Subject: 20-inch thickness planer for joinery shops

Hello,

We supply joinery and furniture shops and need a stationary 20-inch thickness planer, 600 a year. Our customers plane glued-up panels and rough hardwood in dusty, unheated rooms, several hours a day.

It must take boards 508 mm wide, 20 to 180 mm thick and down to 250 mm long. The heaviest weigh 50 kg and need support over at least 1.2 m. In hardwood it should take 2.5 mm off the full width in one pass. A finished board should be even within 0.2 mm across its width. Finishing passes may leave knife marks no more than 0.4 mm apart, and roughing should run at 6 m/min or faster.

One person sets the thickness by hand, with at most 50 N, and the setting must not creep. Two people usually work the machine. The helper must be able to send boards back to the operator without walking round, lifting them no higher than 1.25 m.

Floor space is 1.2 m across the feed by 1.6 m along it. Our hoists limit the mass to 450 kg. One person must be able to shift the machine over a level concrete floor without a jack, and it must then stand firm.

The shops have 220 V, 60 Hz single-phase supply from a 30 A NEMA 6-30 socket, and 125 mm extraction hose. The machine must not restart by itself after a power cut. Protection against kickback must follow EN 860.

It will be built by a general machine works that buys in its castings. Its lathe takes 650 mm between centres, and no press dies are to be made for this job.

Regards,
Purchasing

## Design

**What has to stay still**

Either the table or the cutterhead must move through at least 160 mm. A moving head would change the distance between the belt pulleys by as much, or carry the motor up and down with it. I fix the head and move the table. The belts, hose and return height then stay put.

A 50 kg board can rest wholly on one end of its support. At 675 mm from the middle, 500 N tips the table with 338 N·m. One central post would take that in a single guide. Four columns, 340 mm apart along the feed, let their lead screws take it as a pair of forces of about 1 kN. The columns also tie base and head together outside the 508 mm board. They are steel tubes, 63 mm outside and 50 mm inside, with a lead screw up the middle of each. The nuts reach the table through slots, and bellows keep chips off.

The table is 638 mm long and 510 mm wide between its rims. A casting 1.2 m long would add mass for little use, so I bolt and dowel a frame of two flat bars and a roller to each end. The rollers are 1,350 mm apart and level with the table.

**Setting the height**

The four screws have a 4 mm pitch and are tied by one chain, so the table rises level. Their lead angle is 4.0 degrees (4 / (π × 18)). Friction of 0.1 holds up to 5.7, so they stay where they are left. Two knobs also press brass wedges against columns to take out play.

A handwheel straight on a screw would move the table 4 mm a turn, too coarse for a fine setting. A single-start worm on a 16-tooth wheel would need four turns for a millimetre. I use four starts, which give 1 mm a turn. I allow 1,500 N for table and board. Without friction the handle needs 1,500 × 1 / (2π × 84) = 2.8 N. At a tenth efficiency that is 28 N.

**Cutting and feeding from one shaft**

The supply allows a 3.7 kW motor, about 22 A. It sits low in the cabinet and drives the cutterhead through three V-belts. Pulleys of 104 and 72 mm raise 3,450 r/min to 4,983. The motor rides on four adjusters, with 26 mm of travel each way for fitting and tightening the belts.

The cutterhead is C45, with three knives on an 80 mm cutting circle. At this speed each knife pulls out of its slot with 0.3 kg × (522 rad/s)² × 0.0225 m = 1.8 kN. The locking bars and their slots therefore narrow outward by 6 degrees, so that spin tightens them.

Three knives at 0.4 mm a mark allow 5.98 m/min, and roughing needs 6. One feed speed can't do both. A second motor would need its own control, and its speed could drift against the knives. I drive the feed from the far end of the cutterhead instead. Two steps of 14 to 60 teeth are followed by a sliding gear, 19 to 55 or 15 to 59, and then by chain, 13 to 29. On 50 mm rollers that gives 6.6 and 4.9 m/min, with marks 0.44 and 0.32 mm apart if all three knives cut alike. The sliding gear also has a neutral.

The gears carry only what the rollers can grip. They slip at about 10 N·m on the output shaft, an estimate to be tested. At 94 r/min that is about 100 W. The box is packed with grease, which needs no lip seals.

The feed rollers are 160 mm apart, so a 250 mm piece is always held by one of them. The infeed roller is serrated and the outfeed roller rubber-covered, to spare the planed face. Both float on springs. A sprung chip breaker presses just ahead of the knives, and a sprung pressure plate just behind.

**Boards that come back**

Thirty-six steel fingers, each 10 mm thick, hang ahead of the infeed roller. The spacers are 4 mm, and the row is shimmed to 1 mm of end play at most, so no gap between fingers passes 5 mm. The tips rest 2.5 mm below the cutting circle. On a 3 mm cut they lean 18 degrees and wedge if the board reverses. A stop in the middle of the entry turns away a wide board that would lose more than 3 mm.

For the ordinary return trip, two rollers on the head carry the board over the top at 1,113 mm.

**Moving and lifting it**

The machine stands on two rubber feet in front and two wheels behind. Four castors would roll when a board is pushed in. A pedal lowers a single front castor until the feet lift. Its cam goes 7 degrees past centre and stays there. With the weight at mid-length the castor carries about 1,330 N, 94 mm from the arm's pivot. The trodden castor reaches 9 mm below floor level, so the lift takes about 12 J. Over at most 146 mm of pedal travel that is at least 80 N on average. I estimate the peak at 300 N.

Four 25 mm bars of 42CrMo4 in the base take the slings. With 925 N each at 200 mm, they see 121 MPa.

**Making 600 a year**

Patterns pay at this number. Base, table and head are sand-cast grey iron, with draft, and stock on the machined seats. The four column bores of each are cut in one set-up, because they must line up. The table top is ground. Cabinet, guards and hood are laser cut, bent and welded, with one bend radius to a sheet. The laser leaves sharp edges. Those within reach of a hand, the plinth's among them, are deburred before painting, which adds some bench work. The door louvres suit a standard punch tool.

The lathe limits the long shafts. The cutterhead is 645 mm long, so its pulley and pinion reach in to it. A feed roller with its drive end would be 709 mm, so that end is a separate journal, pressed in. Motor, starter, knives, bearings, belts, chains, sprockets, wheels and screws are bought.

The cabinet is welded first and gets its wheels, castor and motor. Columns, screws and chain go into the base, which is bolted on. Lower bellows, table and upper bellows follow. The head is built up on the bench with cutterhead, rollers and gearbox, then lowered onto the columns. Worm drive, hood, return rollers, belts with their guard and cover, and starter come next. Doors, lifting bars and end rollers are last. Once an end roller is set level with the table, its bars are reamed together with the table and dowelled.

**Check against the brief**

- Width 508 mm: met, 510 mm between the rims and on the knives.
- Thickness 20 to 180 mm: met, 15 to 204 mm.
- Length 250 mm: met, with rollers 160 mm apart.
- Support 1.2 m for 50 kg: met by calculation, 1,350 mm. An end roller dips about 1.5 mm with the whole board on its middle, 1.2 in the bars and 0.3 in the tube. By friction alone the bars' bolts would slip under a heavy board at one side: 400 N on one bar, 402 mm out from two M8 bolts 45 mm apart, loads the outer one with 3.8 kN, and its clamping holds about 2.6. So two 6 mm dowels, also 45 mm apart, pin each bar to the table. The outer one takes 400 × 410 / 45 = 3.6 kN, which is 129 MPa in shear, and the bar bends there with 144 MPa, against a yield of 235. The dowels add reaming at assembly.
- 2.5 mm over the full width: the stop admits 3 mm. In slow feed the motor has 3,700 W / 104 cm³/s = 36 J/cm³ before losses. In fast feed, which roughing needs, it has only 26. To be tested in hardwood at both speeds; if the motor stalls, the buyer must be asked whether depth or speed comes first.
- Even within 0.2 mm: to be tested.
- Marks 0.4 mm: not shown. Slow feed gives 0.32 mm with three equal knives, but one standing 3 µm proud (0.97² / (8 × 40)) leaves the only marks, 0.97 mm apart. A device to joint the knives in the running head, or a feed of 1.9 m/min, must be added before release. Roughing 6 m/min: met, 6.6.
- Handle 50 N: met by calculation, 28 N. No creep: the screws' lead angle holds the table at rest; under the cutter's vibration, with the knobs tight, it is to be tested.
- Return below 1.25 m: met, 1,113 mm.
- Floor 1.2 by 1.6 m: met, 1.03 by 1.39 m with handle and end rollers.
- Mass 450 kg: met, 377 kg.
- Moved by one person: the pedal force is to be tested. Standing firm: the front rests on two rubber feet; to be tested with a heavy board pushed in.
- Supply and hose: met, about 22 A of the socket's 30 and a port 125 mm outside. No restart: met, since the contactor drops out when power fails.
- EN 860: finger gaps and rest height are set for it; the kickback test is still to be done.
- 650 mm lathe and no press dies: met.
- Dusty, unheated rooms, several hours a day: not shown. Bellows and sealed bearings keep dust out, but the enclosure classes of motor and starter must be fixed, and the life of bearings, gears and chains worked out.

Some weak spots remain. Full table travel takes 191 turns. Boards up to 214 mm wide can pass beside the depth stop, and then only the head's front wall, 7 mm above the cutting circle, limits the cut. The motor has no more wood to cut than with 3 mm off the full width: 214 × 7 = 1,498 mm² against 508 × 3 = 1,524. The kickback test must include such a cut; if it fails, the stop must be widened. If a stiff sling puts the load on two lifting bars, they see 241 MPa, so their heat treatment has yet to be specified for that. The return-roller stands' screws bear on cast skin, and cut sheet edges out of a hand's reach are left unbroken. The cutterhead's balance, G2.5 in two planes, has to be proved on each one.

design.py (build123d, millimetres) builds the pieces and their assembly, and ends with product, the parts list, where each made piece names the folder of its shop programs. Its other words: bodies: what moves as one, the first standing still; joins: how the copies of a body hold; joints: a tree, each at 0 in the pose drawn; stops: copies that meet at the end of a range; couples: gears, screws, belts and cables; followers: pushed along until they touch; springs: their two ends; cables: drawn only; order: each copy with the way it comes from, and how far; show: about six seconds of the product at work; pushed: stays until it is moved on; carries: the load of its use; yearly: how many are made in a year; spec: the ratings, loads, sizes and flows of such a product. Part 1 of 4:

FILE: design.py
"""20-inch four-column thickness planer. Boards run toward +y."""
import math
from collections import namedtuple
from functools import cache
from itertools import pairwise

from build123d import *


X, Y, Z = Vector(1, 0, 0), Vector(0, 1, 0), Vector(0, 0, 1)
ADD, CUT, KEEP = Mode.ADD, Mode.SUBTRACT, Mode.INTERSECT
SIDES = (1, -1)
CORNERS = ((1, -1), (1, 1), (-1, 1), (-1, -1))  # front right, rear right, rear left, front left
Holes = namedtuple("Holes", "kind d depth along spots")  # kind: drill, ream or tap
Gear = namedtuple("Gear", "teeth z0 z1 shift module helix backlash", defaults=(1, 0, 0.1))
Keyway = namedtuple("Keyway", "width length middle floor")
PITCH = {4: 0.7, 5: 0.8, 6: 1, 8: 1.25, 10: 1.5, 12: 1.75, 16: 2, 20: 2.5}
HEXAGON = {4: (7, 2.8, 3.2), 5: (8, 3.5, 4.7), 6: (10, 4, 5.2), 8: (13, 5.3, 6.8), 10: (16, 6.4, 8.4), 12: (18, 7.5, 10.8)}  # flats, head, nut
SOCKET = {4: (7, 3), 5: (8.5, 4), 6: (10, 5), 8: (13, 6), 10: (16, 8), 12: (18, 10)}  # head, key
KEY_DEPTH = {3: (1.8, 1.4), 4: (2.5, 1.8), 5: (3, 2.3), 8: (4, 3.3)}  # DIN 6885: in the shaft, in the hub


def polar(r, angle, centre=(0, 0)):
    return centre[0] + r * math.cos(math.radians(angle)), centre[1] + r * math.sin(math.radians(angle))


# Cabinet
FOOT_H, DECK_Z, BASE_Z = 20, 118, 460
PLINTH_X, PLINTH_Y, PLINTH_T = 365, 275, 3
CAB_X, CAB_Y, WALL_T = 345, 255, 2
CAB_H = BASE_Z - DECK_Z
OPENING_X, STRIP_H = 248, 47
DOOR_W, DOOR_H, DOOR_T, DOOR_Z = 548, 308, 1.5, 296  # a second one opens the back, for the motor's adjusters
DOOR_SCREWS, CLINCH_D = [(258 * i, 136 * j) for i, j in CORNERS], 8.7  # hole for a clinch nut M6
LOUVRE_L, LOUVRE_W, LOUVRE_H = 152, 16, 6
LOUVRES = [(115 * i, 39 * k - 3) for i in SIDES for k in range(-2, 3)]
CORNER_EDGE, CORNER_T = 22, 12
CORNER_HOLE = Holes("tap", 12, CORNER_T + 4, -Z, [(0, 0, CORNER_T)])
WHEEL_D, WHEEL_W, WHEEL_X, WHEEL_Y, WHEEL_PLATE_X = 75, 34, 344.5, 220, 324  # rear wheels
ARM_PIVOT, PEDAL_PIVOT, STOP_PIN, CASTOR_Y = (-300, 95), (-350, 155), (-320, 129), -372
BRACKET_X, PEDAL_X, HINGE_X, HINGE_D, HINGE_BORE, ARM_T = 48, 35.5, 43.5, 16, 10.2, 8
CASTOR_T, CASTOR_D, CASTOR_H, CASTOR_TRAIL, CASTOR_BOLTS = 4, 65, 100, 22, [(23 * i, z) for i in SIDES for z in (50, 88)]
RIB_X, RIB_T, STOP_PIN_D = 46, 4, 12
PEDAL_RAISED, PEDAL_SWING, ARM_DROP = 28, 55, 9.3  # trodden, the cam is 7 past centre, the swivel upright and the castor 9 lower
CAM_ARM, CAM_D, CAM_X = 40, 32, 20.5  # two bearings 6201 roll on the arm, one each side of its nut
CAM_DROP = (Vector(PEDAL_PIVOT) - Vector(ARM_PIVOT)).rotate(Axis.Z, ARM_DROP).Y - (ARM_T + CAM_D) / 2 - 0.03
CAM = polar(CAM_ARM, PEDAL_RAISED - ARM_DROP - 90 - math.degrees(math.acos(CAM_DROP / CAM_ARM)))

# Motor and belts
MOTOR = (-352, 40, 280)  # the shaft's shoulder; frame IEC 112M
MOTOR_H, MOTOR_PLATE_T, MOTOR_GLAND = 112, 10, (-56, 134, 132)
MOTOR_TRAVEL = 26  # up to put the belts on, and down to take up their stretch
MOTOR_BOLTS = Holes("tap", 10, MOTOR_PLATE_T + 4, -Z, [(x, y, 0) for x in (70, 210) for y in (-95, 95)])
ADJUSTERS = [(x, y) for x in (52, 228) for y in (-135, 135)]
CUTTER_PULLEY_D, MOTOR_PULLEY_D = 72, 104  # 3,450 r/min gives 4,983
GROOVES, GROOVE_W, GROOVE_DEPTH = (8, 20, 32), 8.5, 8  # SPZ
PULLEY_X, RIM_W = -412, GROOVES[0] + GROOVES[-1]
GUARD_R, GUARD_Z, GUARD_T, GUARD_DEPTH, BELT_COVER_T = 75, (270, 950), 2, 72, 1.5
SLEEVE_D, SLEEVE_WALL, SLEEVE_L = 60, 3, 59  # keeps fingers off the cutter pulley's hub
STUDS = ((30, 1010), (30, 420))
CORD_HOLE, CORD_D = (-180, 405), 11

# Base, columns and table
COLUMN_X, COLUMN_Y, COLUMN_D, COLUMN_BORE = 310, 170, 63, 50
COLUMNS = [(COLUMN_X * i, COLUMN_Y * j) for i, j in CORNERS]
BOSS_H, COLUMN_SEAT, BOLT_SEAT, LUG_Y = 102, 45, 26, 234
BASE_BOLTS = Holes("drill", 13.5, 33, Z, [((CAB_X - WALL_T - CORNER_EDGE) * i, (CAB_Y - WALL_T - CORNER_EDGE) * j, 0) for i, j in CORNERS])
LIFTING_D, LIFTING_SEAT, LUG_W, LUG_TOP = 25, 54, 48, 92  # the bore takes the bar's bending, and the thread behind it only keeps it in
LIFTING_BORES = [Holes("drill", LIFTING_D, LIFTING_SEAT, -Y * j, [(215 * i, LUG_Y * j, 61) for i in SIDES]) for j in SIDES]
LIFTING_HOLES = [Holes("tap", 16, 25, h.along, [Vector(spot) + h.along * h.depth for spot in h.spots]) for h in LIFTING_BORES]
LUGS = LIFTING_BORES[0].spots + LIFTING_BORES[1].spots
COLUMN_SCREWS = [Holes("tap", 10, 19, -X * i, [((COLUMN_X + 45) * i, COLUMN_Y * j, 75) for j in SIDES]) for i in SIDES]
IDLER, IDLER_BOLTS = (0, -147), Holes("tap", 8, 16, Z, [(0, y, 0) for y in (-85, -45)])
IDLER_HOLE = Holes("tap", 8, 11, -Z, [(0, 0, 8)])
LEAD_Z, LEAD_D, LEAD_PITCH, LEAD_THREAD = 438, 20, 4, (150, 425)
LEAD_PIN = Holes("drill", 5, 17, -X, [(8, 0, 14)])
LIFT_CHAIN_Z, LIFT_TEETH, CHAIN_PITCH = 443, 13, 9.525  # 06B-1
TABLE_Z, TRAVEL, TABLE_X, TABLE_Y, BED_X, RIM_H = 695, 191, 266, 319, 255, 5
TABLE_H, TABLE_SKIN = 60, 12
TABLE_BOSS, BOSS_FLAT, NUT_Z, NUT_H, NUT_LUG, SLOT_W = (-101, -28), 351, -65, 50, 14, 16
NUT_SCREW_Z = (13, -13)
NUT_HOLES = Holes("tap", 6, 13, -X, [(COLUMN_D / 2, 0, z) for z in NUT_SCREW_Z])
TABLE_NUT_HOLES = [Holes("drill", 6.6, 12, -X * i, [(BOSS_FLAT * i, COLUMN_Y * j, NUT_Z + z) for j in SIDES for z in NUT_SCREW_Z]) for i in SIDES]
SLOT_ENDS = [TABLE_Z + NUT_Z - BASE_Z - COLUMN_SEAT + z + s * (NUT_H / 2 - math.sqrt(SLOT_W ** 2 - NUT_LUG ** 2) / 2) for z, s in ((0, -1), (TRAVEL, 1))]
LOCK_OFFSET, LOCK_FACE, LOCK_TOP = 38, 28, -46
LOCK_HOLES = [Holes(kind, d, depth, -X * i, [((COLUMN_X + x) * i, -(COLUMN_Y + LOCK_OFFSET) * i, NUT_Z)])
              for i in SIDES for kind, d, depth, x in (("drill", 24.25, 33, 37), ("tap", 10, 28, 0))]
ROLLER_Y, ROLLER_D, TABLE_ROLLER_X, ECCENTRIC = (-60, 100), 32, 229, 1
TABLE_ROLLER_Z = 0.3 - ROLLER_D / 2
ECCENTRIC_HOLES = [Holes("ream", 20, 36, -X * i, [((TABLE_X + 2) * i, y + ECCENTRIC, TABLE_ROLLER_Z) for y in ROLLER_Y]) for i in SIDES]
ECCENTRIC_SCREWS = Holes("tap", 6, 16, -Z, [(260.5 * i, y + ECCENTRIC, RIM_H) for i in SIDES for y in ROLLER_Y])
CLAMP_HOLES = [Holes("drill", 5, 34, -Z * k, [(x, y, z) for x, y, _ in ECCENTRIC_SCREWS.spots]) for k, z in ((1, RIM_H + 2), (-1, -TABLE_H))]  # run on through, to clamp the casting
TOMMY_HOLE = Holes("drill", 5, 21, -Y, [(0, 10, 52)])
EXTENSION_Y, EXTENSION_Z, BAR_BOLT_Y, BAR_DOWEL_Y, BAR_Z, BAR_T = 675, -16, (250, 295), (265, 310), -12, 6
BAR_HOLES = [Holes("tap", 8, 18, -X * i, [(TABLE_X * i, y * j, BAR_Z) for j in SIDES for y in BAR_BOLT_Y]) for i in SIDES]
BAR_DOWELS = [Holes("ream", 6, 15, -X * i, [(TABLE_X * i, y * j, BAR_Z) for j in SIDES for y in BAR_DOWEL_Y]) for i in SIDES]  # reamed together with the bars, at assembly
END_HOLES = [Holes("tap", 8, 19, -Y * j, [(x, TABLE_Y * j, -24) for x in (-240, -80, 80, 240)]) for j in SIDES]
TUBE_X, EXTENSION_X, TUBE_BORE, PLUG_D, AXLE_D = 262.5, 256, 28, 28.5, 16
AXLE_HOLES = [Holes("tap", 8, 17, -Z * i, [(0, 0, TABLE_X * i)]) for i in SIDES]
BELLOWS_D, BELLOWS_FOLDS = (65, 86), 20

# Head: z from its top face
HEAD_Z, HEAD_H, HEAD_Y, THROAT_X, THROAT_Y, FLANK_X, CHEEK_X = 1024, 116, 202, 260, 182, 356, 294
CUTTER, CUTTING_R, BODY_D, KNIFE_L = (20, -83), 40, 77, 510
CUT_Z = CUTTER[1] - CUTTING_R
FEED_Z, FEED_D, FEED_LIFT = (-99, -98.5), 50, (9, 6.5)  # infeed and outfeed: 1 and 0.5 below the cutting circle
BLOCK_X, BLOCK_L, BLOCK_W, BLOCK_Z = 262, 26, 36, (-14, 18)
SLOT_TOPS = [z + BLOCK_Z[1] + lift for z, lift in zip(FEED_Z, FEED_LIFT)]
PLATE_SEAT, PLATE_T, PLATE_BOLT = -114, 6, 27
SPRING_X, SPRING_D, SPRING_TOP, SPRING_SEAT = BLOCK_X + BLOCK_L / 2, 16.5, -22, 15
BLOCKS = [(SPRING_X * i, y, z) for y, z in zip(ROLLER_Y, FEED_Z) for i in SIDES]
BLOCK_BORE = Holes("ream", 20, BLOCK_L + 2, -X, [(BLOCK_L / 2, 0, 0)])
BLOCK_OILWAY = Holes("drill", 3, 7, -Z, [(0, 0, SPRING_SEAT)])
SPRING_SCREW_L, SPRING_SCREW_SOCKET = 16, (10, 6)
SPRING_SCREW_HOLES = [Holes("drill", d, depth, -Z, [(0, 0, 0)]) for d, depth in ((SPRING_SCREW_SOCKET[0], 7), (3, SPRING_SCREW_L + 3))]
SPRING_HOLES = [Holes(kind, d, depth, -Z, [(x, y, 0) for x, y, _ in BLOCKS]) for kind, d, depth in (("drill", 17.5, 76), ("tap", 20, 32))]
PLATE_BOLTS = Holes("tap", 8, 14, Z, [(x, y + PLATE_BOLT * j, PLATE_SEAT) for x, y, _ in BLOCKS for j in SIDES])
STOP_HOLE = Holes("tap", 6, 9, -Z, [(0, 0, PLATE_T)])
PIVOT_ROD, ROD_D, ROD_CLIP = (-105, -61), 12, (9, 18.5, 1.1)  # groove, outside and thickness of a clip DIN 6799
ROD_HOLES = [Holes("drill", ROD_D + 0.1, 36, -X * i, [(CHEEK_X * i, *PIVOT_ROD)]) for i in SIDES]
FINGER_ROD, FINGER_ROD_D, FINGER_ROD_X = (-162, -10.2), 20, 270  # lies in two slots, shut in by the front stands
FINGERS, FINGER_T, SPACER_L, FINGER_PITCH = 36, 10, 4, 14.02  # EN 860: no gap is over half a finger wide
FINGER_ROW_X, FINGER_SHIM_T = (FINGERS * FINGER_PITCH + SPACER_L) / 2, 1.5  # a washer more and a shim at each end, picked to leave 0.5 to 1 of end play
BEAMS, BEAM_Z = ((-66, -30), (70, 110)), -34  # across the throat, each side of the cutterhead
HANGERS = [(200 * i, y) for y in (-48, 96) for i in SIDES]  # sprung height screws of chip breaker and pressure plate
HANGER_HOLES = Holes("tap", 8, 14, -Z, [(*spot, 0) for spot in HANGERS])
HANGER_POCKETS = Holes("drill", 15, 22, Z, [(*spot, BEAM_Z) for spot in HANGERS])
HANGER_Z, HANGER_T, BREAKER_SWING, PRESSURE_SWING = -40, 3, 4.8, 1.6  # the flanges' top face; they swing up to the beams
PRESSURE_BACK, PRESSURE_Z, BREAKER_Z = 72, CUT_Z - 0.2, CUT_Z - 0.5
DEFLECTOR_T, DEFLECTOR_BOLTS = 2, Holes("tap", 6, 12, -Z, [(220 * k, 77, 0) for k in (-1, 0, 1)])
COVER_BOLTS, HOOD_BOLTS = [Holes("tap", 6, 13, -Z, [(x, (HEAD_Y - 10) * j, 0) for x in (-190, 190)]) for j in (-1, 1)]
LIMITER_W, LIMITER_T, LIMITER_Z, LIMITER_SINK = 82, 10, CUT_Z + 3, 13.5
LIMITER_BOLTS = Holes("tap", 6, 14, Z, [(28 * i, 10 - HEAD_Y, LIMITER_Z + LIMITER_T) for i in SIDES])
HEAD_SCREWS = [Holes("tap", 10, 19, -X * i, [(FLANK_X * i, COLUMN_Y * j, z) for j in SIDES for z in (-25, -95)]) for i in SIDES]
SPARE_HOLES = Holes("tap", 4, 8, Y, [(COLUMN_X, -COLUMN_Y - 51, z) for z in (-77, -107)])
STAND_HOLES, HOUSING_HOLES = [polar(40, a) for a in (90, 270)], [polar(40, a) for a in (0, 245, 305)]
STAND_BOLTS = Holes("tap", 6, 14, -Z, [(x + u, y + v, 0) for x, y in COLUMNS[1:] for u, v in STAND_HOLES])
HOUSING_BOLTS = Holes("tap", 6, 15, -Z, [(COLUMN_X + u, v - COLUMN_Y, 0) for u, v in HOUSING_HOLES])
BEARING_BOLTS = Holes("tap", 6, 13, X, [(-CHEEK_X, *polar(38, a, CUTTER)) for a in (30, 150)])
STUD_HOLE = Holes("tap", 8, 24, X, [(-FLANK_X, STUDS[0][0], STUDS[0][1] - HEAD_Z)])
SWITCH_BOLTS = Holes("tap", 6, 13, X, [(-FLANK_X, -138, z) for z in (-45, -75)])
EARTH_HOLE = Holes("tap", 5, 11, X, [(-FLANK_X, -80, -12)])  # in bare metal
BRACKET_BOLTS = Holes("tap", 5, 11, -X, [(FLANK_X, -133, z) for z in (-82, -100)])
SCALE_X, SCALE_Y, SCALE_W, SCALE_Z, SCALE_T = 368, -148, 17, (-398, -73), 2
SCALE_SCREWS = Holes("drill", 4.5, 2, Y, [(SCALE_X, SCALE_Y, z) for z in (-83, -99)])
SCALE_ZERO = CUT_Z + NUT_Z  # where the pointer would stand with no opening
TICK_X = 1 - SCALE_W / 2
TICKS = [(SCALE_ZERO - mm, 9 if mm % 10 == 0 else 5) for mm in range(207)]
STARTER, STARTER_SCREWS = (-412, -110, -26), ((0, 62), (0, -62))  # the middle of its back
EARTH_GLAND, EARTH_STUD = (22, -34), (-18, -14)  # in the starter's back, and in the plate behind it
COVER_T, COVER_H, HOOD_Y, HOOD_SCREWS = 1.5, 33, (226, 385), [(x, 213) for x in (-190, 190)]
PORT_D, PORT_Z, PORT_L, PORT_TILT, PORT_PLATE = 125, -8, 80, 15, 69
STAND_H, STAND_T, STAND_D, STAND_LUG = 73, 7, 96, (-45, -22)
STAND_BORE = Holes("ream", 12, 26, X, [(STAND_LUG[0], 0, STAND_H)])

# Cutterhead: z along its axis from the middle
KNIFE_W, KNIFE_T, KNIFE_BEVEL, KNIFE_SEAT, SLOT_FLOOR = 25, 3, 35, 10, 9
KNIFE_FACE = -math.sqrt(CUTTING_R ** 2 - (KNIFE_SEAT + KNIFE_W) ** 2)  # 29 degrees of rake
GIB_T, GIB_W, GIB_GAP, WEDGE = 12, 20, 7, 6  # bar and slot narrow outward, so that the spin wedges the bar tighter
GIB_HOLES = Holes("tap", 8, 14, Vector(polar(-1, WEDGE)), [(*polar(12, 90 + WEDGE, (GIB_T, 0)), 112 * k) for k in range(-2, 3)])
JACK_X, JACK_Z = KNIFE_FACE - KNIFE_T - 2.5, (-168, 168)  # the knife stands on the heads of two screws, which set its height
JACK_HOLES = [Holes(kind, d, depth, -Y.rotate(Axis.Z, a), [Vector(JACK_X, y, z).rotate(Axis.Z, a) for z in JACK_Z])
              for kind, d, depth, y in (("drill", 9, 30, 33), ("tap", 5, 10, 3)) for a in (0, 120, 240)]
CUTTER_ENDS = (-362, 283)  # the lathe takes 650, so pinion and pulley reach in to it
BALANCE_HOLES = [Holes("drill", 10, 3, -Vector(polar(1, a)), [(*polar(BODY_D / 2, a), 235 * i) for i in SIDES]) for a in (48, 168, 288)]
CUTTER_KEY, PINION_PIN = Keyway(8, 63, -328, 10), 275.5  # the key fills the pulley's keyway, for balance
CUTTER_END_HOLES = Holes("tap", 8, 22, Z, [(0, 0, CUTTER_ENDS[0])]), Holes("ream", 10, 24, -Z, [(0, 0, CUTTER_ENDS[1])])
CUTTER_PIN_HOLE, PINION_PIN_HOLE = [Holes("drill", 4, 2 * r + 2, -Y, [(0, r, z)]) for r, z in ((12.5, PINION_PIN), (5, PINION_PIN - CHEEK_X))]
SERRATIONS = Gear(38, -KNIFE_L / 2, KNIFE_L / 2, 0, 1.25, 0, 0.6)  # thinned to crests of 0.3; straight, not spiral
JOURNAL_X, CORE_D = BLOCK_X - 0.3, 40
JOURNAL_SEAT = Holes("ream", 18, 48, -Z, [(0, 0, JOURNAL_X)])

# Gearbox: x and y from the cutterhead's axis, z outward from the head's cheek
# Packed with gear grease NLGI 1, which the sealed bearings and plugs in sealant keep in, in place of oil and lip seals
CENTRES, TRAIN_ANGLES = 37, (-90, -35, -150)
SHAFT_B = polar(CENTRES, TRAIN_ANGLES[0])
SHAFT_C = polar(CENTRES, TRAIN_ANGLES[1], SHAFT_B)
SHAFT_D = polar(CENTRES, TRAIN_ANGLES[2], SHAFT_C)
FEED_AXES = [(y - CUTTER[0], z - CUTTER[1]) for y, z in zip(ROLLER_Y, FEED_Z)]
CASE_FLOOR, CASE_H, CASE_WALL, SPIGOT_D, SPIGOT_L, LID_T, BUSH_SEAT = 10, 84, 12, 82, 26, 10, 7
GASKET_T, GASKET_SQUEEZED = 1.2, 1
LID_Z = CASE_H + GASKET_SQUEEZED
CASE_ROOM = [((0, 0), 21), (SHAFT_B, 35), (SHAFT_C, 35), (SHAFT_D, 35)]
CASE_EARS = [(x * i, y) for i in SIDES for x, y in ((50, 8), (28, 44))]
CASE_BOLTS = Holes("tap", 8, 17, -X, [(CHEEK_X, CUTTER[0] + u, CUTTER[1] + v) for u, v in CASE_EARS])
LID_BOLTS = Holes("tap", 6, 14, -Z, [(*polar(CASE_ROOM[k][1] + CASE_WALL / 2, a, CASE_ROOM[k][0]), CASE_H) for k, a in ((0, 95), (1, 170), (3, 215), (3, 285), (2, 25))])
DOWELS = [polar(CASE_ROOM[k][1] + CASE_WALL / 2, a, CASE_ROOM[k][0]) for k, a in ((0, 140), (3, 250))]
CASE_DOWELS, LID_DOWELS = [Holes("ream", 5, depth, way, [(*spot, z) for spot in DOWELS]) for depth, way, z in ((10, -Z, CASE_H), (6, Z, 0))]
OIL_HOLES = [Holes("tap", 10, 17, -Vector(polar(1, a)), [(*polar(35 + CASE_WALL + 1, a, centre), 45)]) for centre, a in ((SHAFT_C, 20), (SHAFT_D, 270))]
DRIVE_PINION, FIRST_PINION, REDUCTION_GEAR = Gear(14, 24, 34, 0.3), Gear(14, 13.2, 23.2, 0.3), Gear(60, 0, 10, -0.3)
FAST_PINION, SLOW_PINION = Gear(19, 34.8, 42.8, 0.3), Gear(15, 73.2, 81.8, 0.3)  # 6.6 and 4.9 m/min
FAST_GEAR, SLOW_GEAR, SHIFT = Gear(55, 0, 8, -0.3), Gear(59, 20.4, 28.4, -0.3), 18
FIRST_KEY, SECOND_KEY = Keyway(3, 10, 29, 3.2), Keyway(3, 10, 18.2, 3.2)
SLIDING_KEY, OUTPUT_KEY, FEED_KEY, INFEED_KEY = Keyway(5, 45, 59, 4.5), Keyway(4, 10, 103, 3.5), Keyway(5, 25, 110, 5), Keyway(5, 12, 116.4, 5)
SPROCKET_Z, SPROCKET_L, SMALL_TEETH, FEED_TEETH = 96, 14, 13, 29
CHAIN_SPACING = 16  # 06B-1 is 13.5 over its pins; the clips of the two connecting links face away from each other
SPROCKET_END = SPROCKET_Z + SPROCKET_L + CHAIN_SPACING
OUTPUT_HOLE, JOURNAL_HOLE = Holes("tap", 5, 12, -Z, [(0, 0, 109.7)]), Holes("tap", 6, 14, -Z, [(0, 0, SPROCKET_END - 0.3)])
OUTPUT_GROOVE, OUTPUT_CLIP_T = (14.3, 1.1), 1  # circlip DIN 471 behind the bearing, against the pull of the shift knob
FORK_Z, FORK_T, DETENT_Z, GUIDE_END, SHIFT_KNOB_Z = 43, 12, 106, 113, 143
FORK_HOLE, PLUNGER_HOLE = Holes("tap", 8, 15, -Z, [(0, 0, FORK_T)]), Holes("tap", 6, 9, -Y, [(0, 11, DETENT_Z)])
TENSIONERS = (((-70, 38), -14, 180), ((92, -76), 174, 200))  # on the slack runs of roller chain and drive chain: pivot, angles of arm and spring
TENSIONER_ARM, TENSIONER_TAIL, TENSIONER_T, TENSIONER_SPAN, TENSIONER_Z = 44, 20, 6, 49, LID_Z + LID_T + 3.1

TENSIONER_D, TENSIONER_BORE, TENSIONER_W, TENSIONER_TEETH, ANCHOR_Z = 22.5, 10, 12, 10, 108.5  # its roller bends the chain as so many teeth would
TAILS = [polar(TENSIONER_TAIL, arm - 90 * i, pivot) for (pivot, arm, _), i in zip(TENSIONERS, SIDES)]
ANCHORS = [polar(TENSIONER_SPAN, pull, tail) for (_, _, pull), tail in zip(TENSIONERS, TAILS)]
TENSIONER_BOLTS = Holes("tap", 6, LID_T + 2, -Z, [(*pivot, LID_T) for pivot, _, _ in TENSIONERS])
ANCHOR_HOLES = Holes("drill", 5, LID_T + 1, -Z, [(*spot, LID_T) for spot in ANCHORS])

TENSIONER_HOLES = [Holes(kind, d, TENSIONER_T + 2, -Z, [(*spot, TENSIONER_T / 2) for spot in spots])
                   for kind, d, spots in (("ream", 8, [(0, 0), (TENSIONER_ARM, 0)]), ("drill", 5, [(0, -TENSIONER_TAIL)]))]
FEED_COVER = [(-108, -137), (90, -137), (148, -66), (148, 24), (104, 64), (-102, 64), (-140, 20), (-140, -62)]
FEED_COVER_H, FEED_COVER_WALL, FEED_COVER_ROOF = 45, 6, 5
FEED_COVER_BOLTS = Holes("tap", 6, 13, -Z, [(x, 51, LID_T) for x in (-10, 80)])

# Worm drive: from the axis of the front right column at the head's top
WORM_D, WORM_STARTS, WORM_L, WORM_Z, HOUSING_H, HOUSING_X = 22, 4, 32, 24, 49, 54
WORM_ANGLE = math.degrees(math.asin(WORM_STARTS * 2 / WORM_D))
WORM_WHEEL = Gear(16, -8, 8, 0, 2, WORM_ANGLE, 0.3)  # a turn of the handwheel lifts the table 1 mm
WORM_LEAD = math.pi * WORM_D * math.tan(math.radians(WORM_ANGLE))
WORM_Y = (WORM_D + WORM_WHEEL.teeth * WORM_WHEEL.module / math.cos(math.radians(WORM_ANGLE))) / 2
WORM_ROOT, WORM_TIP, WORM_FLANK = 8.5, 1.7, 21.3
WORM_BEARING, HANDWHEEL_X, HUB_L = 40, 102, 26
WHEEL_BORE, WHEEL_KEY, HANDWHEEL_KEY = 14, Keyway(5, 16, HEAD_Z + WORM_Z - LEAD_Z, 4), Keyway(4, 16, HANDWHEEL_X + 11, 3.5)
WORM_HOLE = Holes("tap", 5, 12, -Z, [(0, 0, HANDWHEEL_X + HUB_L - 0.5)])
HANDWHEEL_D, HANDWHEEL_RIM, HANDLE_R, HANDLE_L = 200, (52, 68), 84, 84
HANDLE_BORE, HANDLE_RECESS = 10.5, (17, HANDLE_L - 17)
HANDLE_HOLE = Holes("tap", 10, 24, -Z, [(0, -HANDLE_R, HANDWHEEL_RIM[1])])


# ---- Features

def at(point, axis=Z, turn=0):
    return Plane(origin=point, x_dir=Y if abs(axis.X) > abs(axis.Y) else X, z_dir=axis).location * Rot(0, 0, turn)


def block(x, y, z, mode=ADD):
    with Locations((sum(x) / 2, sum(y) / 2, sum(z) / 2)):
        Box(abs(x[1] - x[0]), abs(y[1] - y[0]), abs(z[1] - z[0]), mode=mode)


def rounds(d, length, spots, axis=Z, mode=ADD):
    with Locations(*[at(Vector(spot), axis) for spot in spots]):
        Cylinder(d / 2, length, align=(Align.CENTER, Align.CENTER, Align.MIN), mode=mode)


def disc(d, z0, z1, mode=ADD):
    rounds(d, z1 - z0, [(0, 0, z0)], mode=mode)


def outline(*points):
    """A sketch through (u, v) or (u, v, corner radius)."""
    with BuildSketch() as sketch:
        Polygon(*[p[:2] for p in points], align=None)
        for p in points:
            if p[2:]:
                fillet(sketch.vertices().sort_by_distance(p[:2])[0], p[2])
    return sketch.sketch


def pad(u, v, r):
    with BuildSketch() as sketch, Locations((sum(u) / 2, sum(v) / 2)):
        RectangleRounded(abs(u[1] - u[0]), abs(v[1] - v[0]), r)
    return sketch.sketch


def circle(d, centre=(0, 0)):
    with BuildSketch() as sketch, Locations(centre):
        Circle(d / 2)
    return sketch.sketch


def slot(centre, length, width, angle=90):
    with BuildSketch() as sketch, Locations(centre):
        SlotOverall(length, width, rotation=angle)
    return sketch.sketch


def hexagon(flats, z0, z1, mode=ADD):
    with BuildSketch() as sketch:
        RegularPolygon(flats / 2, 6, major_radius=False)
    prism(sketch.sketch, z0, z1, mode=mode)


def prism(sketch, start, end, plane=Plane.XY, mode=ADD, draft=0):
    """Extrudes along the plane's normal; with draft it narrows toward the end."""
    with BuildPart(mode=Mode.PRIVATE) as tool:
        extrude([face if face.normal_at().Z > 0 else -face for face in sketch.faces()], abs(end - start), taper=draft)
    add(plane.offset(start).location * (tool.part if end > start else tool.part.mirror(Plane.XY)), mode=mode)


def revolved(*points, mode=ADD):
    revolve(Plane.XZ * outline(*points), Axis.Z, mode=mode)


def stepped(*steps, start=0, edge=0.5):
    """A shaft of (diameter, length) steps, chamfered toward its ends."""
    sizes, points, z = [0, *(d for d, _ in steps), 0], [(0, start)], start
    for k, (d, length) in enumerate(steps):
        r, end = d / 2, z + length
        points += [(r - edge, z), (r, z + edge)] if d > max(sizes[:k + 1]) + 2 * edge else [(r, z)]
        points += [(r, end - edge), (r - edge, end)] if d > max(sizes[k + 2:]) + 2 * edge else [(r, end)]
        z = end
    revolved(*points, (0, z))


def bent(plane, points, t, span):
    """Sheet that lies to the left of a path, bent at a radius of one thickness."""
    path = [Vector(p) for p in points]
    left = [(b - a).normalized().rotate(Axis.Z, 90) for a, b in pairwise(path)]
    back = [p + (a + b) * (t / (1 + a.dot(b))) for p, a, b in zip(path, left[:1] + left, left + left[-1:])]
    radii = [[], *([2 * t] if a.cross(b).Z > 0 else [t] for a, b in pairwise(left)), []]
    front = [(p.X, p.Y, *r) for p, r in zip(path, radii)]
    rear = [(p.X, p.Y, *(3 * t - x for x in r)) for p, r in zip(back, radii)]
    prism(outline(*front, *rear[::-1]), *span, plane)


def pilot(holes):
    """Diameter and full depth of the drill."""
    if holes.kind == "tap":
        return round(holes.d - PITCH[holes.d] + 0.01, 1), holes.depth + 2 * PITCH[holes.d]
    return (holes.d - 0.25, holes.depth + 1) if holes.kind == "ream" else (holes.d, holes.depth)


def drill(*groups):
    for holes in groups:
        d, depth = pilot(holes)
        step = [(holes.d / 2, holes.depth), (d / 2, holes.depth)] * (holes.kind != "drill")
        with BuildPart(mode=Mode.PRIVATE) as tool:
            revolved((0, -1), (holes.d / 2, -1), *step, (d / 2, depth), (0, depth + 0.3 * d))
        add([at(spot, holes.along) * tool.part for spot in holes.spots], mode=CUT)


def keyway(key):
    prism(slot((0, key.middle), key.length, key.width), key.floor, key.floor + 5, Plane.YZ, CUT)


def keyed_bore(d, width, z0, z1):
    disc(d, z0, z1, CUT)
    block((0, d / 2 + KEY_DEPTH[width][1]), (-width / 2, width / 2), (z0, z1), CUT)


def tip_diameter(gear):
    return gear.module * (gear.teeth / math.cos(math.radians(gear.helix)) + 2 + 2 * gear.shift)


def cut_teeth(gear):
    """Involute gaps, 20 degrees, with a tooth on +x."""
    lean, tip = math.radians(gear.helix), tip_diameter(gear) / 2
    r, angle = gear.module * gear.teeth / math.cos(lean) / 2, math.atan(math.tan(math.radians(20)) / math.cos(lean))
    base, root = r * math.cos(angle), tip - 2.25 * gear.module
    gap = (math.pi / 2 - 2 * gear.shift * math.tan(math.radians(20)) + gear.backlash / gear.module) / gear.teeth - math.tan(angle) + angle
    low = max(base, root)
    radii = [(q, math.acos(min(1, base / q))) for q in (root, low, (2 * low + tip) / 3, tip + 0.1)]
    flank = [polar(q, math.degrees(gap + math.tan(a) - a)) for q, a in radii]
    twist = math.degrees((gear.z1 - gear.z0) * math.tan(lean) / r)
    with BuildSketch() as sketch:
        with BuildLine():
            if low > root:
                Line(*flank[:2])
            ThreePointArc(*flank[1:])
            Polyline(flank[0], (flank[0][0], -flank[0][1]))
            mirror([e for e in edges() if e.center().Y > 0.01], Plane.XZ)
            Polyline(flank[3], (tip + 0.5, 0), (flank[3][0], -flank[3][1]))
        make_face()
    height = (0, 0, gear.z1 - gear.z0)
    tool = Solid.extrude_linear_with_rotation(sketch.face(), (0, 0, 0), height, twist) if twist else Solid.extrude(sketch.face(), height)
    add([Pos(0, 0, gear.z0) * Rot(0, 0, (k + 0.5) * 360 / gear.teeth - twist / 2) * tool for k in range(gear.teeth)], mode=CUT)


def wraps(wheels):
    """(centre, radius, first angle, sweep) of a band that runs anticlockwise; a wheel outside it has a negative radius."""
    ways = [math.degrees(math.atan2(b[1] - a[1], b[0] - a[0]) - math.acos((r - s) / math.dist(a, b))) for (a, r), (b, s) in pairwise(wheels + wheels[:1])]
    return [(c, r, ways[k - 1], (ways[k] - ways[k - 1]) % math.copysign(360, r)) for k, (c, r) in enumerate(wheels)]


def band(wheels, grow=0):
    """The area inside such a band."""
    arcs = [[polar(r + grow, first + sweep * f, c) for f in (0, 0.5, 1)] for c, r, first, sweep in wraps(wheels)]
    with BuildSketch() as sketch:
        with BuildLine():
            for arc, following in pairwise(arcs + arcs[:1]):
                ThreePointArc(*arc)
                Line(arc[2], following[0])
        make_face()
    return sketch.sketch


# ---- Cabinet

def make_plinth():
    low, t = FOOT_H - DECK_Z, PLINTH_T
    with BuildPart() as p:
        for plane, u, v in ((Plane.XZ, PLINTH_X, PLINTH_Y), (Plane.YZ, PLINTH_Y, PLINTH_X)):
            bent(plane, [(u, low), (u, 0), (-u, 0), (-u, low)], t, (2 * t - v, v - 2 * t))
            for i in SIDES:  # the skirts run on to close the corners
                prism(outline((i * u, low), (i * u, -3 * t), (i * (u - t), -3 * t), (i * (u - t), low)), t + 0.3 - v, v - t - 0.3, plane)
        rounds(13, t, [(MOTOR[0] + x, MOTOR[1] + y, -t) for x, y in ADJUSTERS], mode=CUT)
        prism(pad((50, 300), (-150, 150), 20), -t, 0, mode=CUT)  # air for the motor
        rounds(10.5, 2 * PLINTH_X, [(-PLINTH_X, WHEEL_Y, WHEEL_D / 2 - DECK_Z)], X, CUT)
        rounds(11, t, [(x, -PLINTH_Y, z - DECK_Z) for x, z in CASTOR_BOLTS], Y, CUT)
    return p.part


def make_plinth_rib():
    """Hangs under the deck, and backs the skirt where the castor is bolted on."""
    y = PLINTH_Y - PLINTH_T
    with BuildPart() as p:
        prism(outline((-y, -90), (y, -40), (y, -5), (y - 5, 0), (5 - y, 0), (-y, -5)), 0, RIB_T)
    return p.part


def make_right_wall():
    with BuildPart() as p:
        bent(Plane.XY, [(OPENING_X, -CAB_Y), (CAB_X, -CAB_Y), (CAB_X, CAB_Y), (OPENING_X, CAB_Y)], WALL_T, (0, CAB_H))
        rounds(CLINCH_D, 2 * CAB_Y, [(x, -CAB_Y, DOOR_Z + z - DECK_Z) for x, z in DOOR_SCREWS[:2]], Y, CUT)
    return p.part


def make_left_wall():
    with BuildPart() as p:
        add(make_right_wall().mirror(Plane.YZ))
        prism(slot((MOTOR[1], MOTOR[2] - DECK_Z), 92 + 2 * MOTOR_TRAVEL, 100), -CAB_X, WALL_T - CAB_X, Plane.YZ, CUT)
        for d, (y, z) in ((9, STUDS[1]), (20, CORD_HOLE)):
            rounds(d, WALL_T, [(-CAB_X, y, z - DECK_Z)], X, CUT)
    return p.part


def plate(x, y, z):
    with BuildPart() as p:
        block(x, y, z)
    return p.part


def make_front_strip():
    return plate((-OPENING_X, OPENING_X), (0, STRIP_H), (0, WALL_T))


def make_corner_plate():
    e = CORNER_EDGE
    with BuildPart() as p:
        prism(outline((e - 4, e), (-33, e), (-33, -12), (-12, -33), (e, -33), (e, e - 4)), 0, CORNER_T)
        drill(CORNER_HOLE)
    return p.part


def make_wheel_plate():
    rear, top = PLINTH_Y - PLINTH_T - WHEEL_Y, DECK_Z - PLINTH_T - WHEEL_D / 2
    with BuildPart() as p:
        prism(outline((-20, -16, 5), (rear, -16), (rear, top - 5), (rear - 5, top), (-50, top)), 0, 6)
        disc(10.5, 0, 6, CUT)
    return p.part


def make_door():
    with BuildPart() as hood:
        a, b = LOUVRE_L / 2, LOUVRE_W / 2
        prism(outline((-b, 0), (b, 0), (-b, LOUVRE_H)), -a, a, Plane.YZ)
        prism(outline((-a, 0), (a, 0), (a - LOUVRE_H, LOUVRE_H), (LOUVRE_H - a, LOUVRE_H)), -b, b, Plane.XZ, KEEP)
    with BuildPart() as p:
        block((-DOOR_W / 2, DOOR_W / 2), (-DOOR_H / 2, DOOR_H / 2), (0, DOOR_T))
        with Locations(*[(x, y, DOOR_T) for x, y in LOUVRES]):
            add(hood.part)
        with Locations(*LOUVRES):
            add(hood.part, mode=CUT)
        rounds(7, DOOR_T, DOOR_SCREWS, mode=CUT)
    return p.part


def make_castor_bracket():
    back, x = -PLINTH_Y, BRACKET_X
    with BuildPart() as p:
        bent(Plane.XY, [(x, -370), (x, back), (-x, back), (-x, -370)], CASTOR_T, (38, 171))
        prism(outline((back, 38), (-305, 38, 8), (-367, 143, 15), (-362, 170, 12), (-336, 170, 12), (back - 12, 114), (back, 114)), -x, x, Plane.YZ, KEEP)
        rounds(HINGE_BORE, 2 * x, [(-x, *spot) for spot in (ARM_PIVOT, PEDAL_PIVOT)], X, CUT)
        rounds(STOP_PIN_D + 0.2, 2 * x, [(-x, *STOP_PIN)], X, CUT)
        rounds(11, CASTOR_T, [(u, back, z) for u, z in CASTOR_BOLTS], -Y, CUT)
    return p.part


def make_castor_arm():
    nose = CASTOR_Y - ARM_PIVOT[0]
    with BuildPart() as p:
        prism(outline((PEDAL_X, -HINGE_D / 2), (-PEDAL_X, -HINGE_D / 2), (-PEDAL_X, nose - 38, 5), (PEDAL_X, nose - 38, 5)), -ARM_T / 2, ARM_T / 2)
        rounds(12.5, ARM_T, [(0, nose, -ARM_T / 2)], mode=CUT)
    return p.part


def make_arm_hinge():
    return ring(HINGE_BORE, HINGE_D, 2 * HINGE_X)


def make_stop_pin():
    with BuildPart() as p:
        disc(STOP_PIN_D, -BRACKET_X, BRACKET_X)
    return p.part


def make_pedal():
    """Trodden down, its heel lies on the stop pin; raised, its tail does."""
    x, top, tip, rear, sole = PEDAL_X, 22, -152, 46, CAM[1] - 11
    raised, trodden = [(Vector(STOP_PIN) - Vector(PEDAL_PIVOT)).rotate(Axis.Z, PEDAL_RAISED - a) for a in (0, PEDAL_SWING)]
    heel, tail = trodden.X - STOP_PIN_D / 2, raised.Y + STOP_PIN_D / 2
    with BuildPart() as p:
        bent(Plane.XZ, [(x, sole), (x, top), (-x, top), (-x, sole)], CASTOR_T, (-rear, -tip))
        prism(outline((rear, top), (tip, top), (tip, 5, 3), (-85, 2, 15), (-22, sole, 10), (-2, sole, 5), (heel, sole + 7, 3), (heel, tail, 15), (rear, tail, 3)), -x, x, Plane.YZ, KEEP)
        for d, spot in ((HINGE_BORE, (0, 0)), (ROD_D + 0.1, CAM)):
            rounds(d, 2 * x, [(-x, *spot)], X, CUT)
    return p.part


def grooved_rod(d, clip_x, end_x):
    """Its two clips stand outward from clip_x."""
    groove, width = ROD_CLIP[0], ROD_CLIP[2] + 0.05
    end = [(groove, width), (d, end_x - clip_x - width)]
    with BuildPart() as p:
        stepped(*end[::-1], (d, 2 * clip_x), *end, start=-end_x)
    return p.part


CAM_CLIP_X = CAM_X - ROD_CLIP[2] - 0.1


def make_cam_pin():
    return grooved_rod(ROD_D - 0.02, CAM_CLIP_X, PEDAL_X + 1)


def make_motor_plate():
    with BuildPart() as p:
        prism(pad((34, 246), (-153, 153), 10), -MOTOR_PLATE_T, 0)
        rounds(13, MOTOR_PLATE_T, ADJUSTERS, -Z, CUT)
        drill(MOTOR_BOLTS)
    return p.part


# ---- Belt drive

def groove_width(d, height):
    """At a height above the pitch line of a pulley; ISO 4183 closes the grooves of small ones."""
    return GROOVE_W + 2 * height * math.tan(math.radians((34 if d <= 80 else 38) / 2))


def pulley_rim(d):
    disc(d + 4, 0, RIM_W)
    for z in GROOVES:
        revolved(*[(d / 2 + h, z + s * groove_width(d, h) / 2) for h, s in ((3, -1), (3, 1), (-GROOVE_DEPTH, 1), (-GROOVE_DEPTH, -1))], mode=CUT)


PULLEY_BORE, PULLEY_RECESS = 28, (36, CUTTER_ENDS[0] - PULLEY_X - 1)
CUTTER_PULLEY_L, MOTOR_PULLEY_L = -CHEEK_X - PULLEY_X, MOTOR[0] - PULLEY_X


def make_cutter_pulley():
    with BuildPart() as p:
        pulley_rim(CUTTER_PULLEY_D)
        disc(48, 0, CUTTER_PULLEY_L - 2)
        disc(39, 0, CUTTER_PULLEY_L)
        keyed_bore(PULLEY_BORE, 8, 0, CUTTER_PULLEY_L)
        disc(PULLEY_RECESS[0], 0, PULLEY_RECESS[1], CUT)
    return p.part


def make_motor_pulley():
    with BuildPart() as p:
        pulley_rim(MOTOR_PULLEY_D)
        disc(50, 0, MOTOR_PULLEY_L)
        keyed_bore(PULLEY_BORE, 8, 0, MOTOR_PULLEY_L)
    return p.part


GUARD = [((MOTOR[1], z), GUARD_R) for z in GUARD_Z]


def make_belt_guard():
    with BuildPart() as p:
        prism(band(GUARD, 3), 0, GUARD_T)
        prism(slot(MOTOR[1:], 52 + 2 * MOTOR_TRAVEL, 56), 0, GUARD_T, mode=CUT)
        rounds(SLEEVE_D - 2 * SLEEVE_WALL, GUARD_T, [(CUTTER[0], HEAD_Z + CUTTER[1])], mode=CUT)
        rounds(9, GUARD_T, STUDS, mode=CUT)
    return p.part


def make_guard_sleeve():
    return ring(SLEEVE_D - 2 * SLEEVE_WALL, SLEEVE_D, SLEEVE_L)


def make_belt_cover():
    with BuildPart() as p:
        prism(band(GUARD), 0, BELT_COVER_T)
        rounds(9, BELT_COVER_T, STUDS, mode=CUT)
        with BuildSketch():
            with Locations(*[(MOTOR[1], z + 16 * k) for z in GUARD_Z for k in (-1, 0, 1)]):
                SlotOverall(70, 4)  # vents
        extrude(amount=BELT_COVER_T, mode=CUT)
    return p.part


def make_belt_cover_rim():
    half = (GUARD_Z[1] - GUARD_Z[0]) / 2
    wheels = [((0, y), GUARD_R) for y in (-half, half)]
    with BuildPart() as p:
        prism(band(wheels), 0, GUARD_DEPTH)
        prism(band(wheels, -BELT_COVER_T), 0, GUARD_DEPTH, mode=CUT)
        split(bisect_by=Plane.XZ, keep=Keep.BOTTOM)
    return p.part


def make_cover_stud():
    with BuildPart() as p:
        hexagon(14, 0, GUARD_DEPTH)
        stepped((8, 21), (6.2, 3), (13, GUARD_DEPTH), (6.2, 2.5), (8, 7.5), start=-24)
    return p.part


# ---- Base, columns, table

BASE_MOUTH, BASE_DECK, LUG_FLOOR, BOLT_SPOT_D = (284, 230), 98, 45, 32
SCREW_BEARING, SCREW_CLEARANCE = (34.98, COLUMN_SEAT - 11), 24  # bearing 6202


def base_hollow():
    with BuildPart() as p:
        for z, x, y in ((-3, *BASE_MOUTH), (20, 283, 229), (86, 262, 193)):
            with BuildSketch(Plane.XY.offset(z)):
                RectangleRounded(2 * x, 2 * y, 15)
        loft(ruled=True)
        for centre in COLUMNS:
            rounds(92, 92, [(*centre, -3)], mode=CUT)
        for x, y, _ in LUGS:  # metal behind the lugs
            prism(pad((x - 22, x + 22), (0.6 * y, 1.05 * y), 10), 87, 40, mode=CUT, draft=1)
        prism(pad((-15, 15), (-103, -27), 14), 87, -3, mode=CUT, draft=1)  # pad for the idler
    return p.part


def base_pattern():
    with BuildPart() as p:
        prism(pad((-CAB_X, CAB_X), (-CAB_Y, CAB_Y), 6), -3, 18, draft=1)
        for sections in (((18, CAB_X - 1, CAB_Y - 1), (30, CAB_X - 11, CAB_Y - 11)), ((30, 296, 238), (BASE_DECK, 274, 203))):
            for z, x, y in sections:
                with BuildSketch(Plane.XY.offset(z)):
                    RectangleRounded(2 * x, 2 * y, 6)
            loft(ruled=True)
        for centre in COLUMNS:
            prism(circle(91.6, centre), -3, BOSS_H + 3, draft=1)
            prism(circle(56, centre), BOSS_H + 3, COLUMN_SEAT + 2, mode=CUT, draft=2)
        for x, y, _ in LUGS:
            prism(pad((x - LUG_W / 2, x + LUG_W / 2), (0.85 * y, y + math.copysign(3, y)), 4), 18, LUG_TOP, draft=1)
    return p.part


def make_base():
    with BuildPart() as p:
        add(base_pattern())
        add(base_hollow(), mode=CUT)
        block((-400, 400), (-300, 300), (0, BOSS_H), KEEP)
        for d, z in ((COLUMN_D, COLUMN_SEAT), SCREW_BEARING, (SCREW_CLEARANCE, 0)):
            rounds(d, BOSS_H, [(*centre, z) for centre in COLUMNS], mode=CUT)
        rounds(BOLT_SPOT_D, 20, [(x, y, BOLT_SEAT) for x, y, _ in BASE_BOLTS.spots], mode=CUT)
        for x, y, _ in LUGS:
            block((x - LUG_W / 2, x + LUG_W / 2), (y, 1.1 * y), (LUG_FLOOR, BOSS_H), CUT)
        drill(BASE_BOLTS, *LIFTING_BORES, *LIFTING_HOLES, *COLUMN_SCREWS, IDLER_BOLTS)
    return p.part


LIFTING_THREAD = (-LIFTING_SEAT - 21, -LIFTING_SEAT - 5)


def make_lifting_bar():
    with BuildPart() as p:
        stepped((16, 16), (13, 4), (LIFTING_D - 0.1, LIFTING_SEAT + 1), (LIFTING_D, 212), start=LIFTING_THREAD[0], edge=1.5)
    return p.part


def make_idler_bracket():
    with BuildPart() as p:
        prism(pad((-14, 14), (-14, 128), 8), 0, 8)
        prism(slot((0, 82), 72, 9), 0, 8, mode=CUT)
        drill(IDLER_HOLE)
    return p.part

COLUMN_L, COLUMN_SLOT = HEAD_Z - BASE_Z - COLUMN_SEAT, ((0, sum(SLOT_ENDS) / 2), SLOT_ENDS[1] - SLOT_ENDS[0] + SLOT_W, SLOT_W)


def make_column():
    with BuildPart() as p:
        stepped((COLUMN_D - 0.06, COLUMN_L), edge=1)
        disc(COLUMN_BORE, 0, COLUMN_L, CUT)
        prism(slot(*COLUMN_SLOT), 0, COLUMN_D, Plane.YZ, CUT)
    return p.part


LEAD_JOURNAL = BASE_Z + COLUMN_SEAT - LEAD_Z
LEAD_STEPS = [(14.97, LEAD_JOURNAL - 13), (15.01, 13), (LEAD_D, LEAD_THREAD[1] - LEAD_JOURNAL)]

def make_lead_screw():
    with BuildPart() as p:
        stepped(*LEAD_STEPS)
        drill(LEAD_PIN)
    return p.part


def make_driving_screw():
    with BuildPart() as p:
        stepped(*LEAD_STEPS, (15.8, WHEEL_KEY.middle + WORM_WHEEL.z0 - LEAD_THREAD[1]), (WHEEL_BORE - 0.03, 24))
        drill(LEAD_PIN)
        keyway(WHEEL_KEY)
    return p.part


def make_lead_nut():
    with BuildPart() as p:
        with BuildSketch(Plane.XY.offset(-NUT_H / 2)) as sketch:
            Circle(15)
            Rectangle(COLUMN_D, NUT_LUG, align=(Align.MIN, Align.CENTER))
            fillet(sketch.vertices().filter_by_position(Axis.X, 5, 20), 7.5)
            Circle(COLUMN_D / 2, mode=KEEP)
            Circle(LEAD_D / 2, mode=CUT)
        extrude(amount=NUT_H)
        drill(NUT_HOLES)
    return p.part


TABLE_HOLES = *TABLE_NUT_HOLES, *LOCK_HOLES, *ECCENTRIC_HOLES, ECCENTRIC_SCREWS, *BAR_HOLES, *BAR_DOWELS, *END_HOLES


def table_pattern():
    top = 3  # the parting
    with BuildPart() as p:
        prism(pad((-TABLE_X - 2.5, TABLE_X + 2.5), (-TABLE_Y, TABLE_Y), 3), top, -TABLE_H, draft=1)
        for i in SIDES:
            prism(pad((i * (BED_X - 2), i * (TABLE_X + 2.3)), (0.3 - TABLE_Y, TABLE_Y - 0.3), 3), top, RIM_H + 2, draft=1)
            prism(pad((i * 258, i * (COLUMN_X + LOCK_FACE + 1)), (-i * 185, -i * 229), 6), top, NUT_Z - 20, draft=1)
        for x, y in COLUMNS:
            prism(pad((0.79 * x, 0.97 * x), (y - 30, y + 30), 5), top, -80, draft=1)
            prism(circle(90.5, (x, y)), top, TABLE_BOSS[0], draft=1)
            prism(circle(58, (x, y)), TABLE_BOSS[0], TABLE_BOSS[1] + 3, mode=CUT, draft=1)
        for y in ((-305, -92), (-28, 68), (132, 305)):  # ribbed underside
            for i in SIDES:
                prism(pad((6 * i, 236 * i), y, 10), -TABLE_H, -TABLE_SKIN, mode=CUT, draft=2)
        for y in ROLLER_Y:
            prism(pad((-238, 238), (y - 21, y + 21), 5), -TABLE_H, -TABLE_SKIN, mode=CUT, draft=2)
    return p.part


def roller_slot(y):
    return pad((-TABLE_ROLLER_X - 7, TABLE_ROLLER_X + 7), (y - ROLLER_D / 2 - 1.5, y + ROLLER_D / 2 + 1.5), 7.5)


def lock_step():
    """The lug of the rear left lock is cut down round its boss; the front right one likewise."""
    with BuildSketch() as sketch:
        add(outline((-TABLE_X - 3, COLUMN_Y), (-TABLE_X - 3, 260), (-380, 260), (-380, COLUMN_Y)))
        add(circle(90.2, COLUMNS[2]), mode=CUT)
        fillet(sketch.vertices().sort_by_distance((-TABLE_X, COLUMN_Y + 18))[0], 7.5)
    return sketch.sketch


def make_table():
    with BuildPart() as p:
        add(table_pattern())
        block((-BED_X, BED_X), (-400, 400), (0, 10), CUT)
        block((-400, 400), (-400, 400), (RIM_H, 10), CUT)
        for i in SIDES:
            block((i * TABLE_X, i * 400), (-400, 400), (TABLE_BOSS[1], 10), CUT)
            block((i * BOSS_FLAT, i * 400), (-400, 400), (TABLE_BOSS[0], 0), CUT)
            prism(Rot(0, 0, 90 + 90 * i) * lock_step(), LOCK_TOP, 0, mode=CUT)
        rounds(COLUMN_D, 110, [(*centre, 0) for centre in COLUMNS], -Z, CUT)
        for y in ROLLER_Y:
            prism(roller_slot(y), 0, -TABLE_SKIN - 2, mode=CUT)
        drill(*CLAMP_HOLES, *TABLE_HOLES)
    return p.part


TABLE_TUBE = (TABLE_ROLLER_X, 24, 27.98, 8)  # takes bearings 6001
EXTENSION_TUBE, RETURN_TUBE = [(half, TUBE_BORE, PLUG_D, 16) for half in (EXTENSION_X, TUBE_X)]


def roller_tube(half, bore, seat, depth):
    with BuildPart() as p:
        stepped((ROLLER_D, 2 * half), start=-half)
        disc(bore, -half, half, CUT)
        for i in SIDES:
            rounds(seat, depth, [(0, 0, i * half)], -Z * i, CUT)
    return p.part


def make_table_roller():
    return roller_tube(*TABLE_TUBE)


def make_extension_roller():
    return roller_tube(*EXTENSION_TUBE)


def make_return_roller():
    return roller_tube(*RETURN_TUBE)


BUSH_FLANGE, BUSH_BORE = TABLE_X - EXTENSION_X - 0.5, AXLE_D + 0.25


def make_roller_bush():
    with BuildPart() as p:
        stepped((PLUG_D + 0.1, 15), (ROLLER_D, BUSH_FLANGE), start=-15)
        disc(BUSH_BORE, -15, BUSH_FLANGE, CUT)
    return p.part


def make_roller_axle():
    """Bolted between two extension bars, it ties them into a frame."""
    with BuildPart() as p:
        stepped((AXLE_D, 2 * TABLE_X), start=-TABLE_X)
        drill(*AXLE_HOLES)
    return p.part


def make_roller_end():
    with BuildPart() as p:
        stepped((PLUG_D + 0.08, 15), (ROLLER_D - 1, 3), (11.8, 17), start=-15)
    return p.part


def eccentric_blank():
    with BuildPart() as p:
        stepped((18.5, 9), (19.96, 49))
    return p.part


def make_eccentric():
    with BuildPart() as p:
        add(eccentric_blank())
        split(bisect_by=Plane.XY.offset(9))
        with BuildPart(mode=Mode.PRIVATE) as pin:
            stepped((11.99, 8), (15, 2))
        with Locations((-ECCENTRIC, 0)):
            add(pin.part)
        drill(TOMMY_HOLE)
    return p.part


def make_extension_bar():
    with BuildPart() as p:
        with BuildSketch():
            with Locations((EXTENSION_Y, EXTENSION_Z)):
                Circle(18)
            add(outline((BAR_BOLT_Y[0] - 15, BAR_Z - 14, 4), (EXTENSION_Y, EXTENSION_Z - 18), (EXTENSION_Y, EXTENSION_Z + 18), (BAR_BOLT_Y[0] - 15, BAR_Z + 17, 4)))
        extrude(amount=BAR_T / 2, both=True)
        rounds(8.4, BAR_T, [(EXTENSION_Y, EXTENSION_Z, -BAR_T / 2)], mode=CUT)
        rounds(9, BAR_T, [(y, BAR_Z, -BAR_T / 2) for y in BAR_BOLT_Y], mode=CUT)
        rounds(6, BAR_T, [(y, BAR_Z, -BAR_T / 2) for y in BAR_DOWEL_Y], mode=CUT)
    return p.part


def make_lock_wedge():
    """z from the column's axis: the cone of 20 degrees bears on the column."""
    slope = math.radians(20)
    radius = [(LOCK_OFFSET - (COLUMN_D / 2 - 0.03) / math.cos(slope) + z * math.tan(slope), z) for z in (6, 20)]
    with BuildPart() as p:
        revolved((0, 6), *radius, (12, 22), (12, 30), (0, 30))
        disc(10.2, 6, 30, CUT)
    return p.part


KNOB_Z, KNOB_GRIP = 127, 12


def make_lock_spindle():
    with BuildPart() as p:
        stepped((10, 52), (24, KNOB_Z - 30), (16, KNOB_GRIP), start=-22)
    return p.part


def make_lock_knob():
    with BuildPart() as p:
        revolved((0, 0), (29.5, 0, 5), (30, 9), (29.5, 18, 5), (0, 18))
        add(Pos(0, 0, -KNOB_Z) * make_lock_spindle(), mode=CUT)
    return p.part


def make_pointer():
    y = SCALE_Y + COLUMN_Y - SCALE_T - 3
    with BuildPart() as p:
        bent(Plane.XY, [(1.5, -9), (1.5, y), (15, y)], 1.5, (-21, 21))
        for i in SIDES:
            prism(outline((-1, 21 * i), (-1, 7 * i), (8, 7 * i), (15, 0.4 * i), (15, 21 * i)), -30, -9, Plane.XZ, CUT)
        rounds(6.6, 1.5, [(0, 0, z) for z in NUT_SCREW_Z], X, CUT)
    return p.part


# ---- Head

HEAD_PADS = -HEAD_H - 14
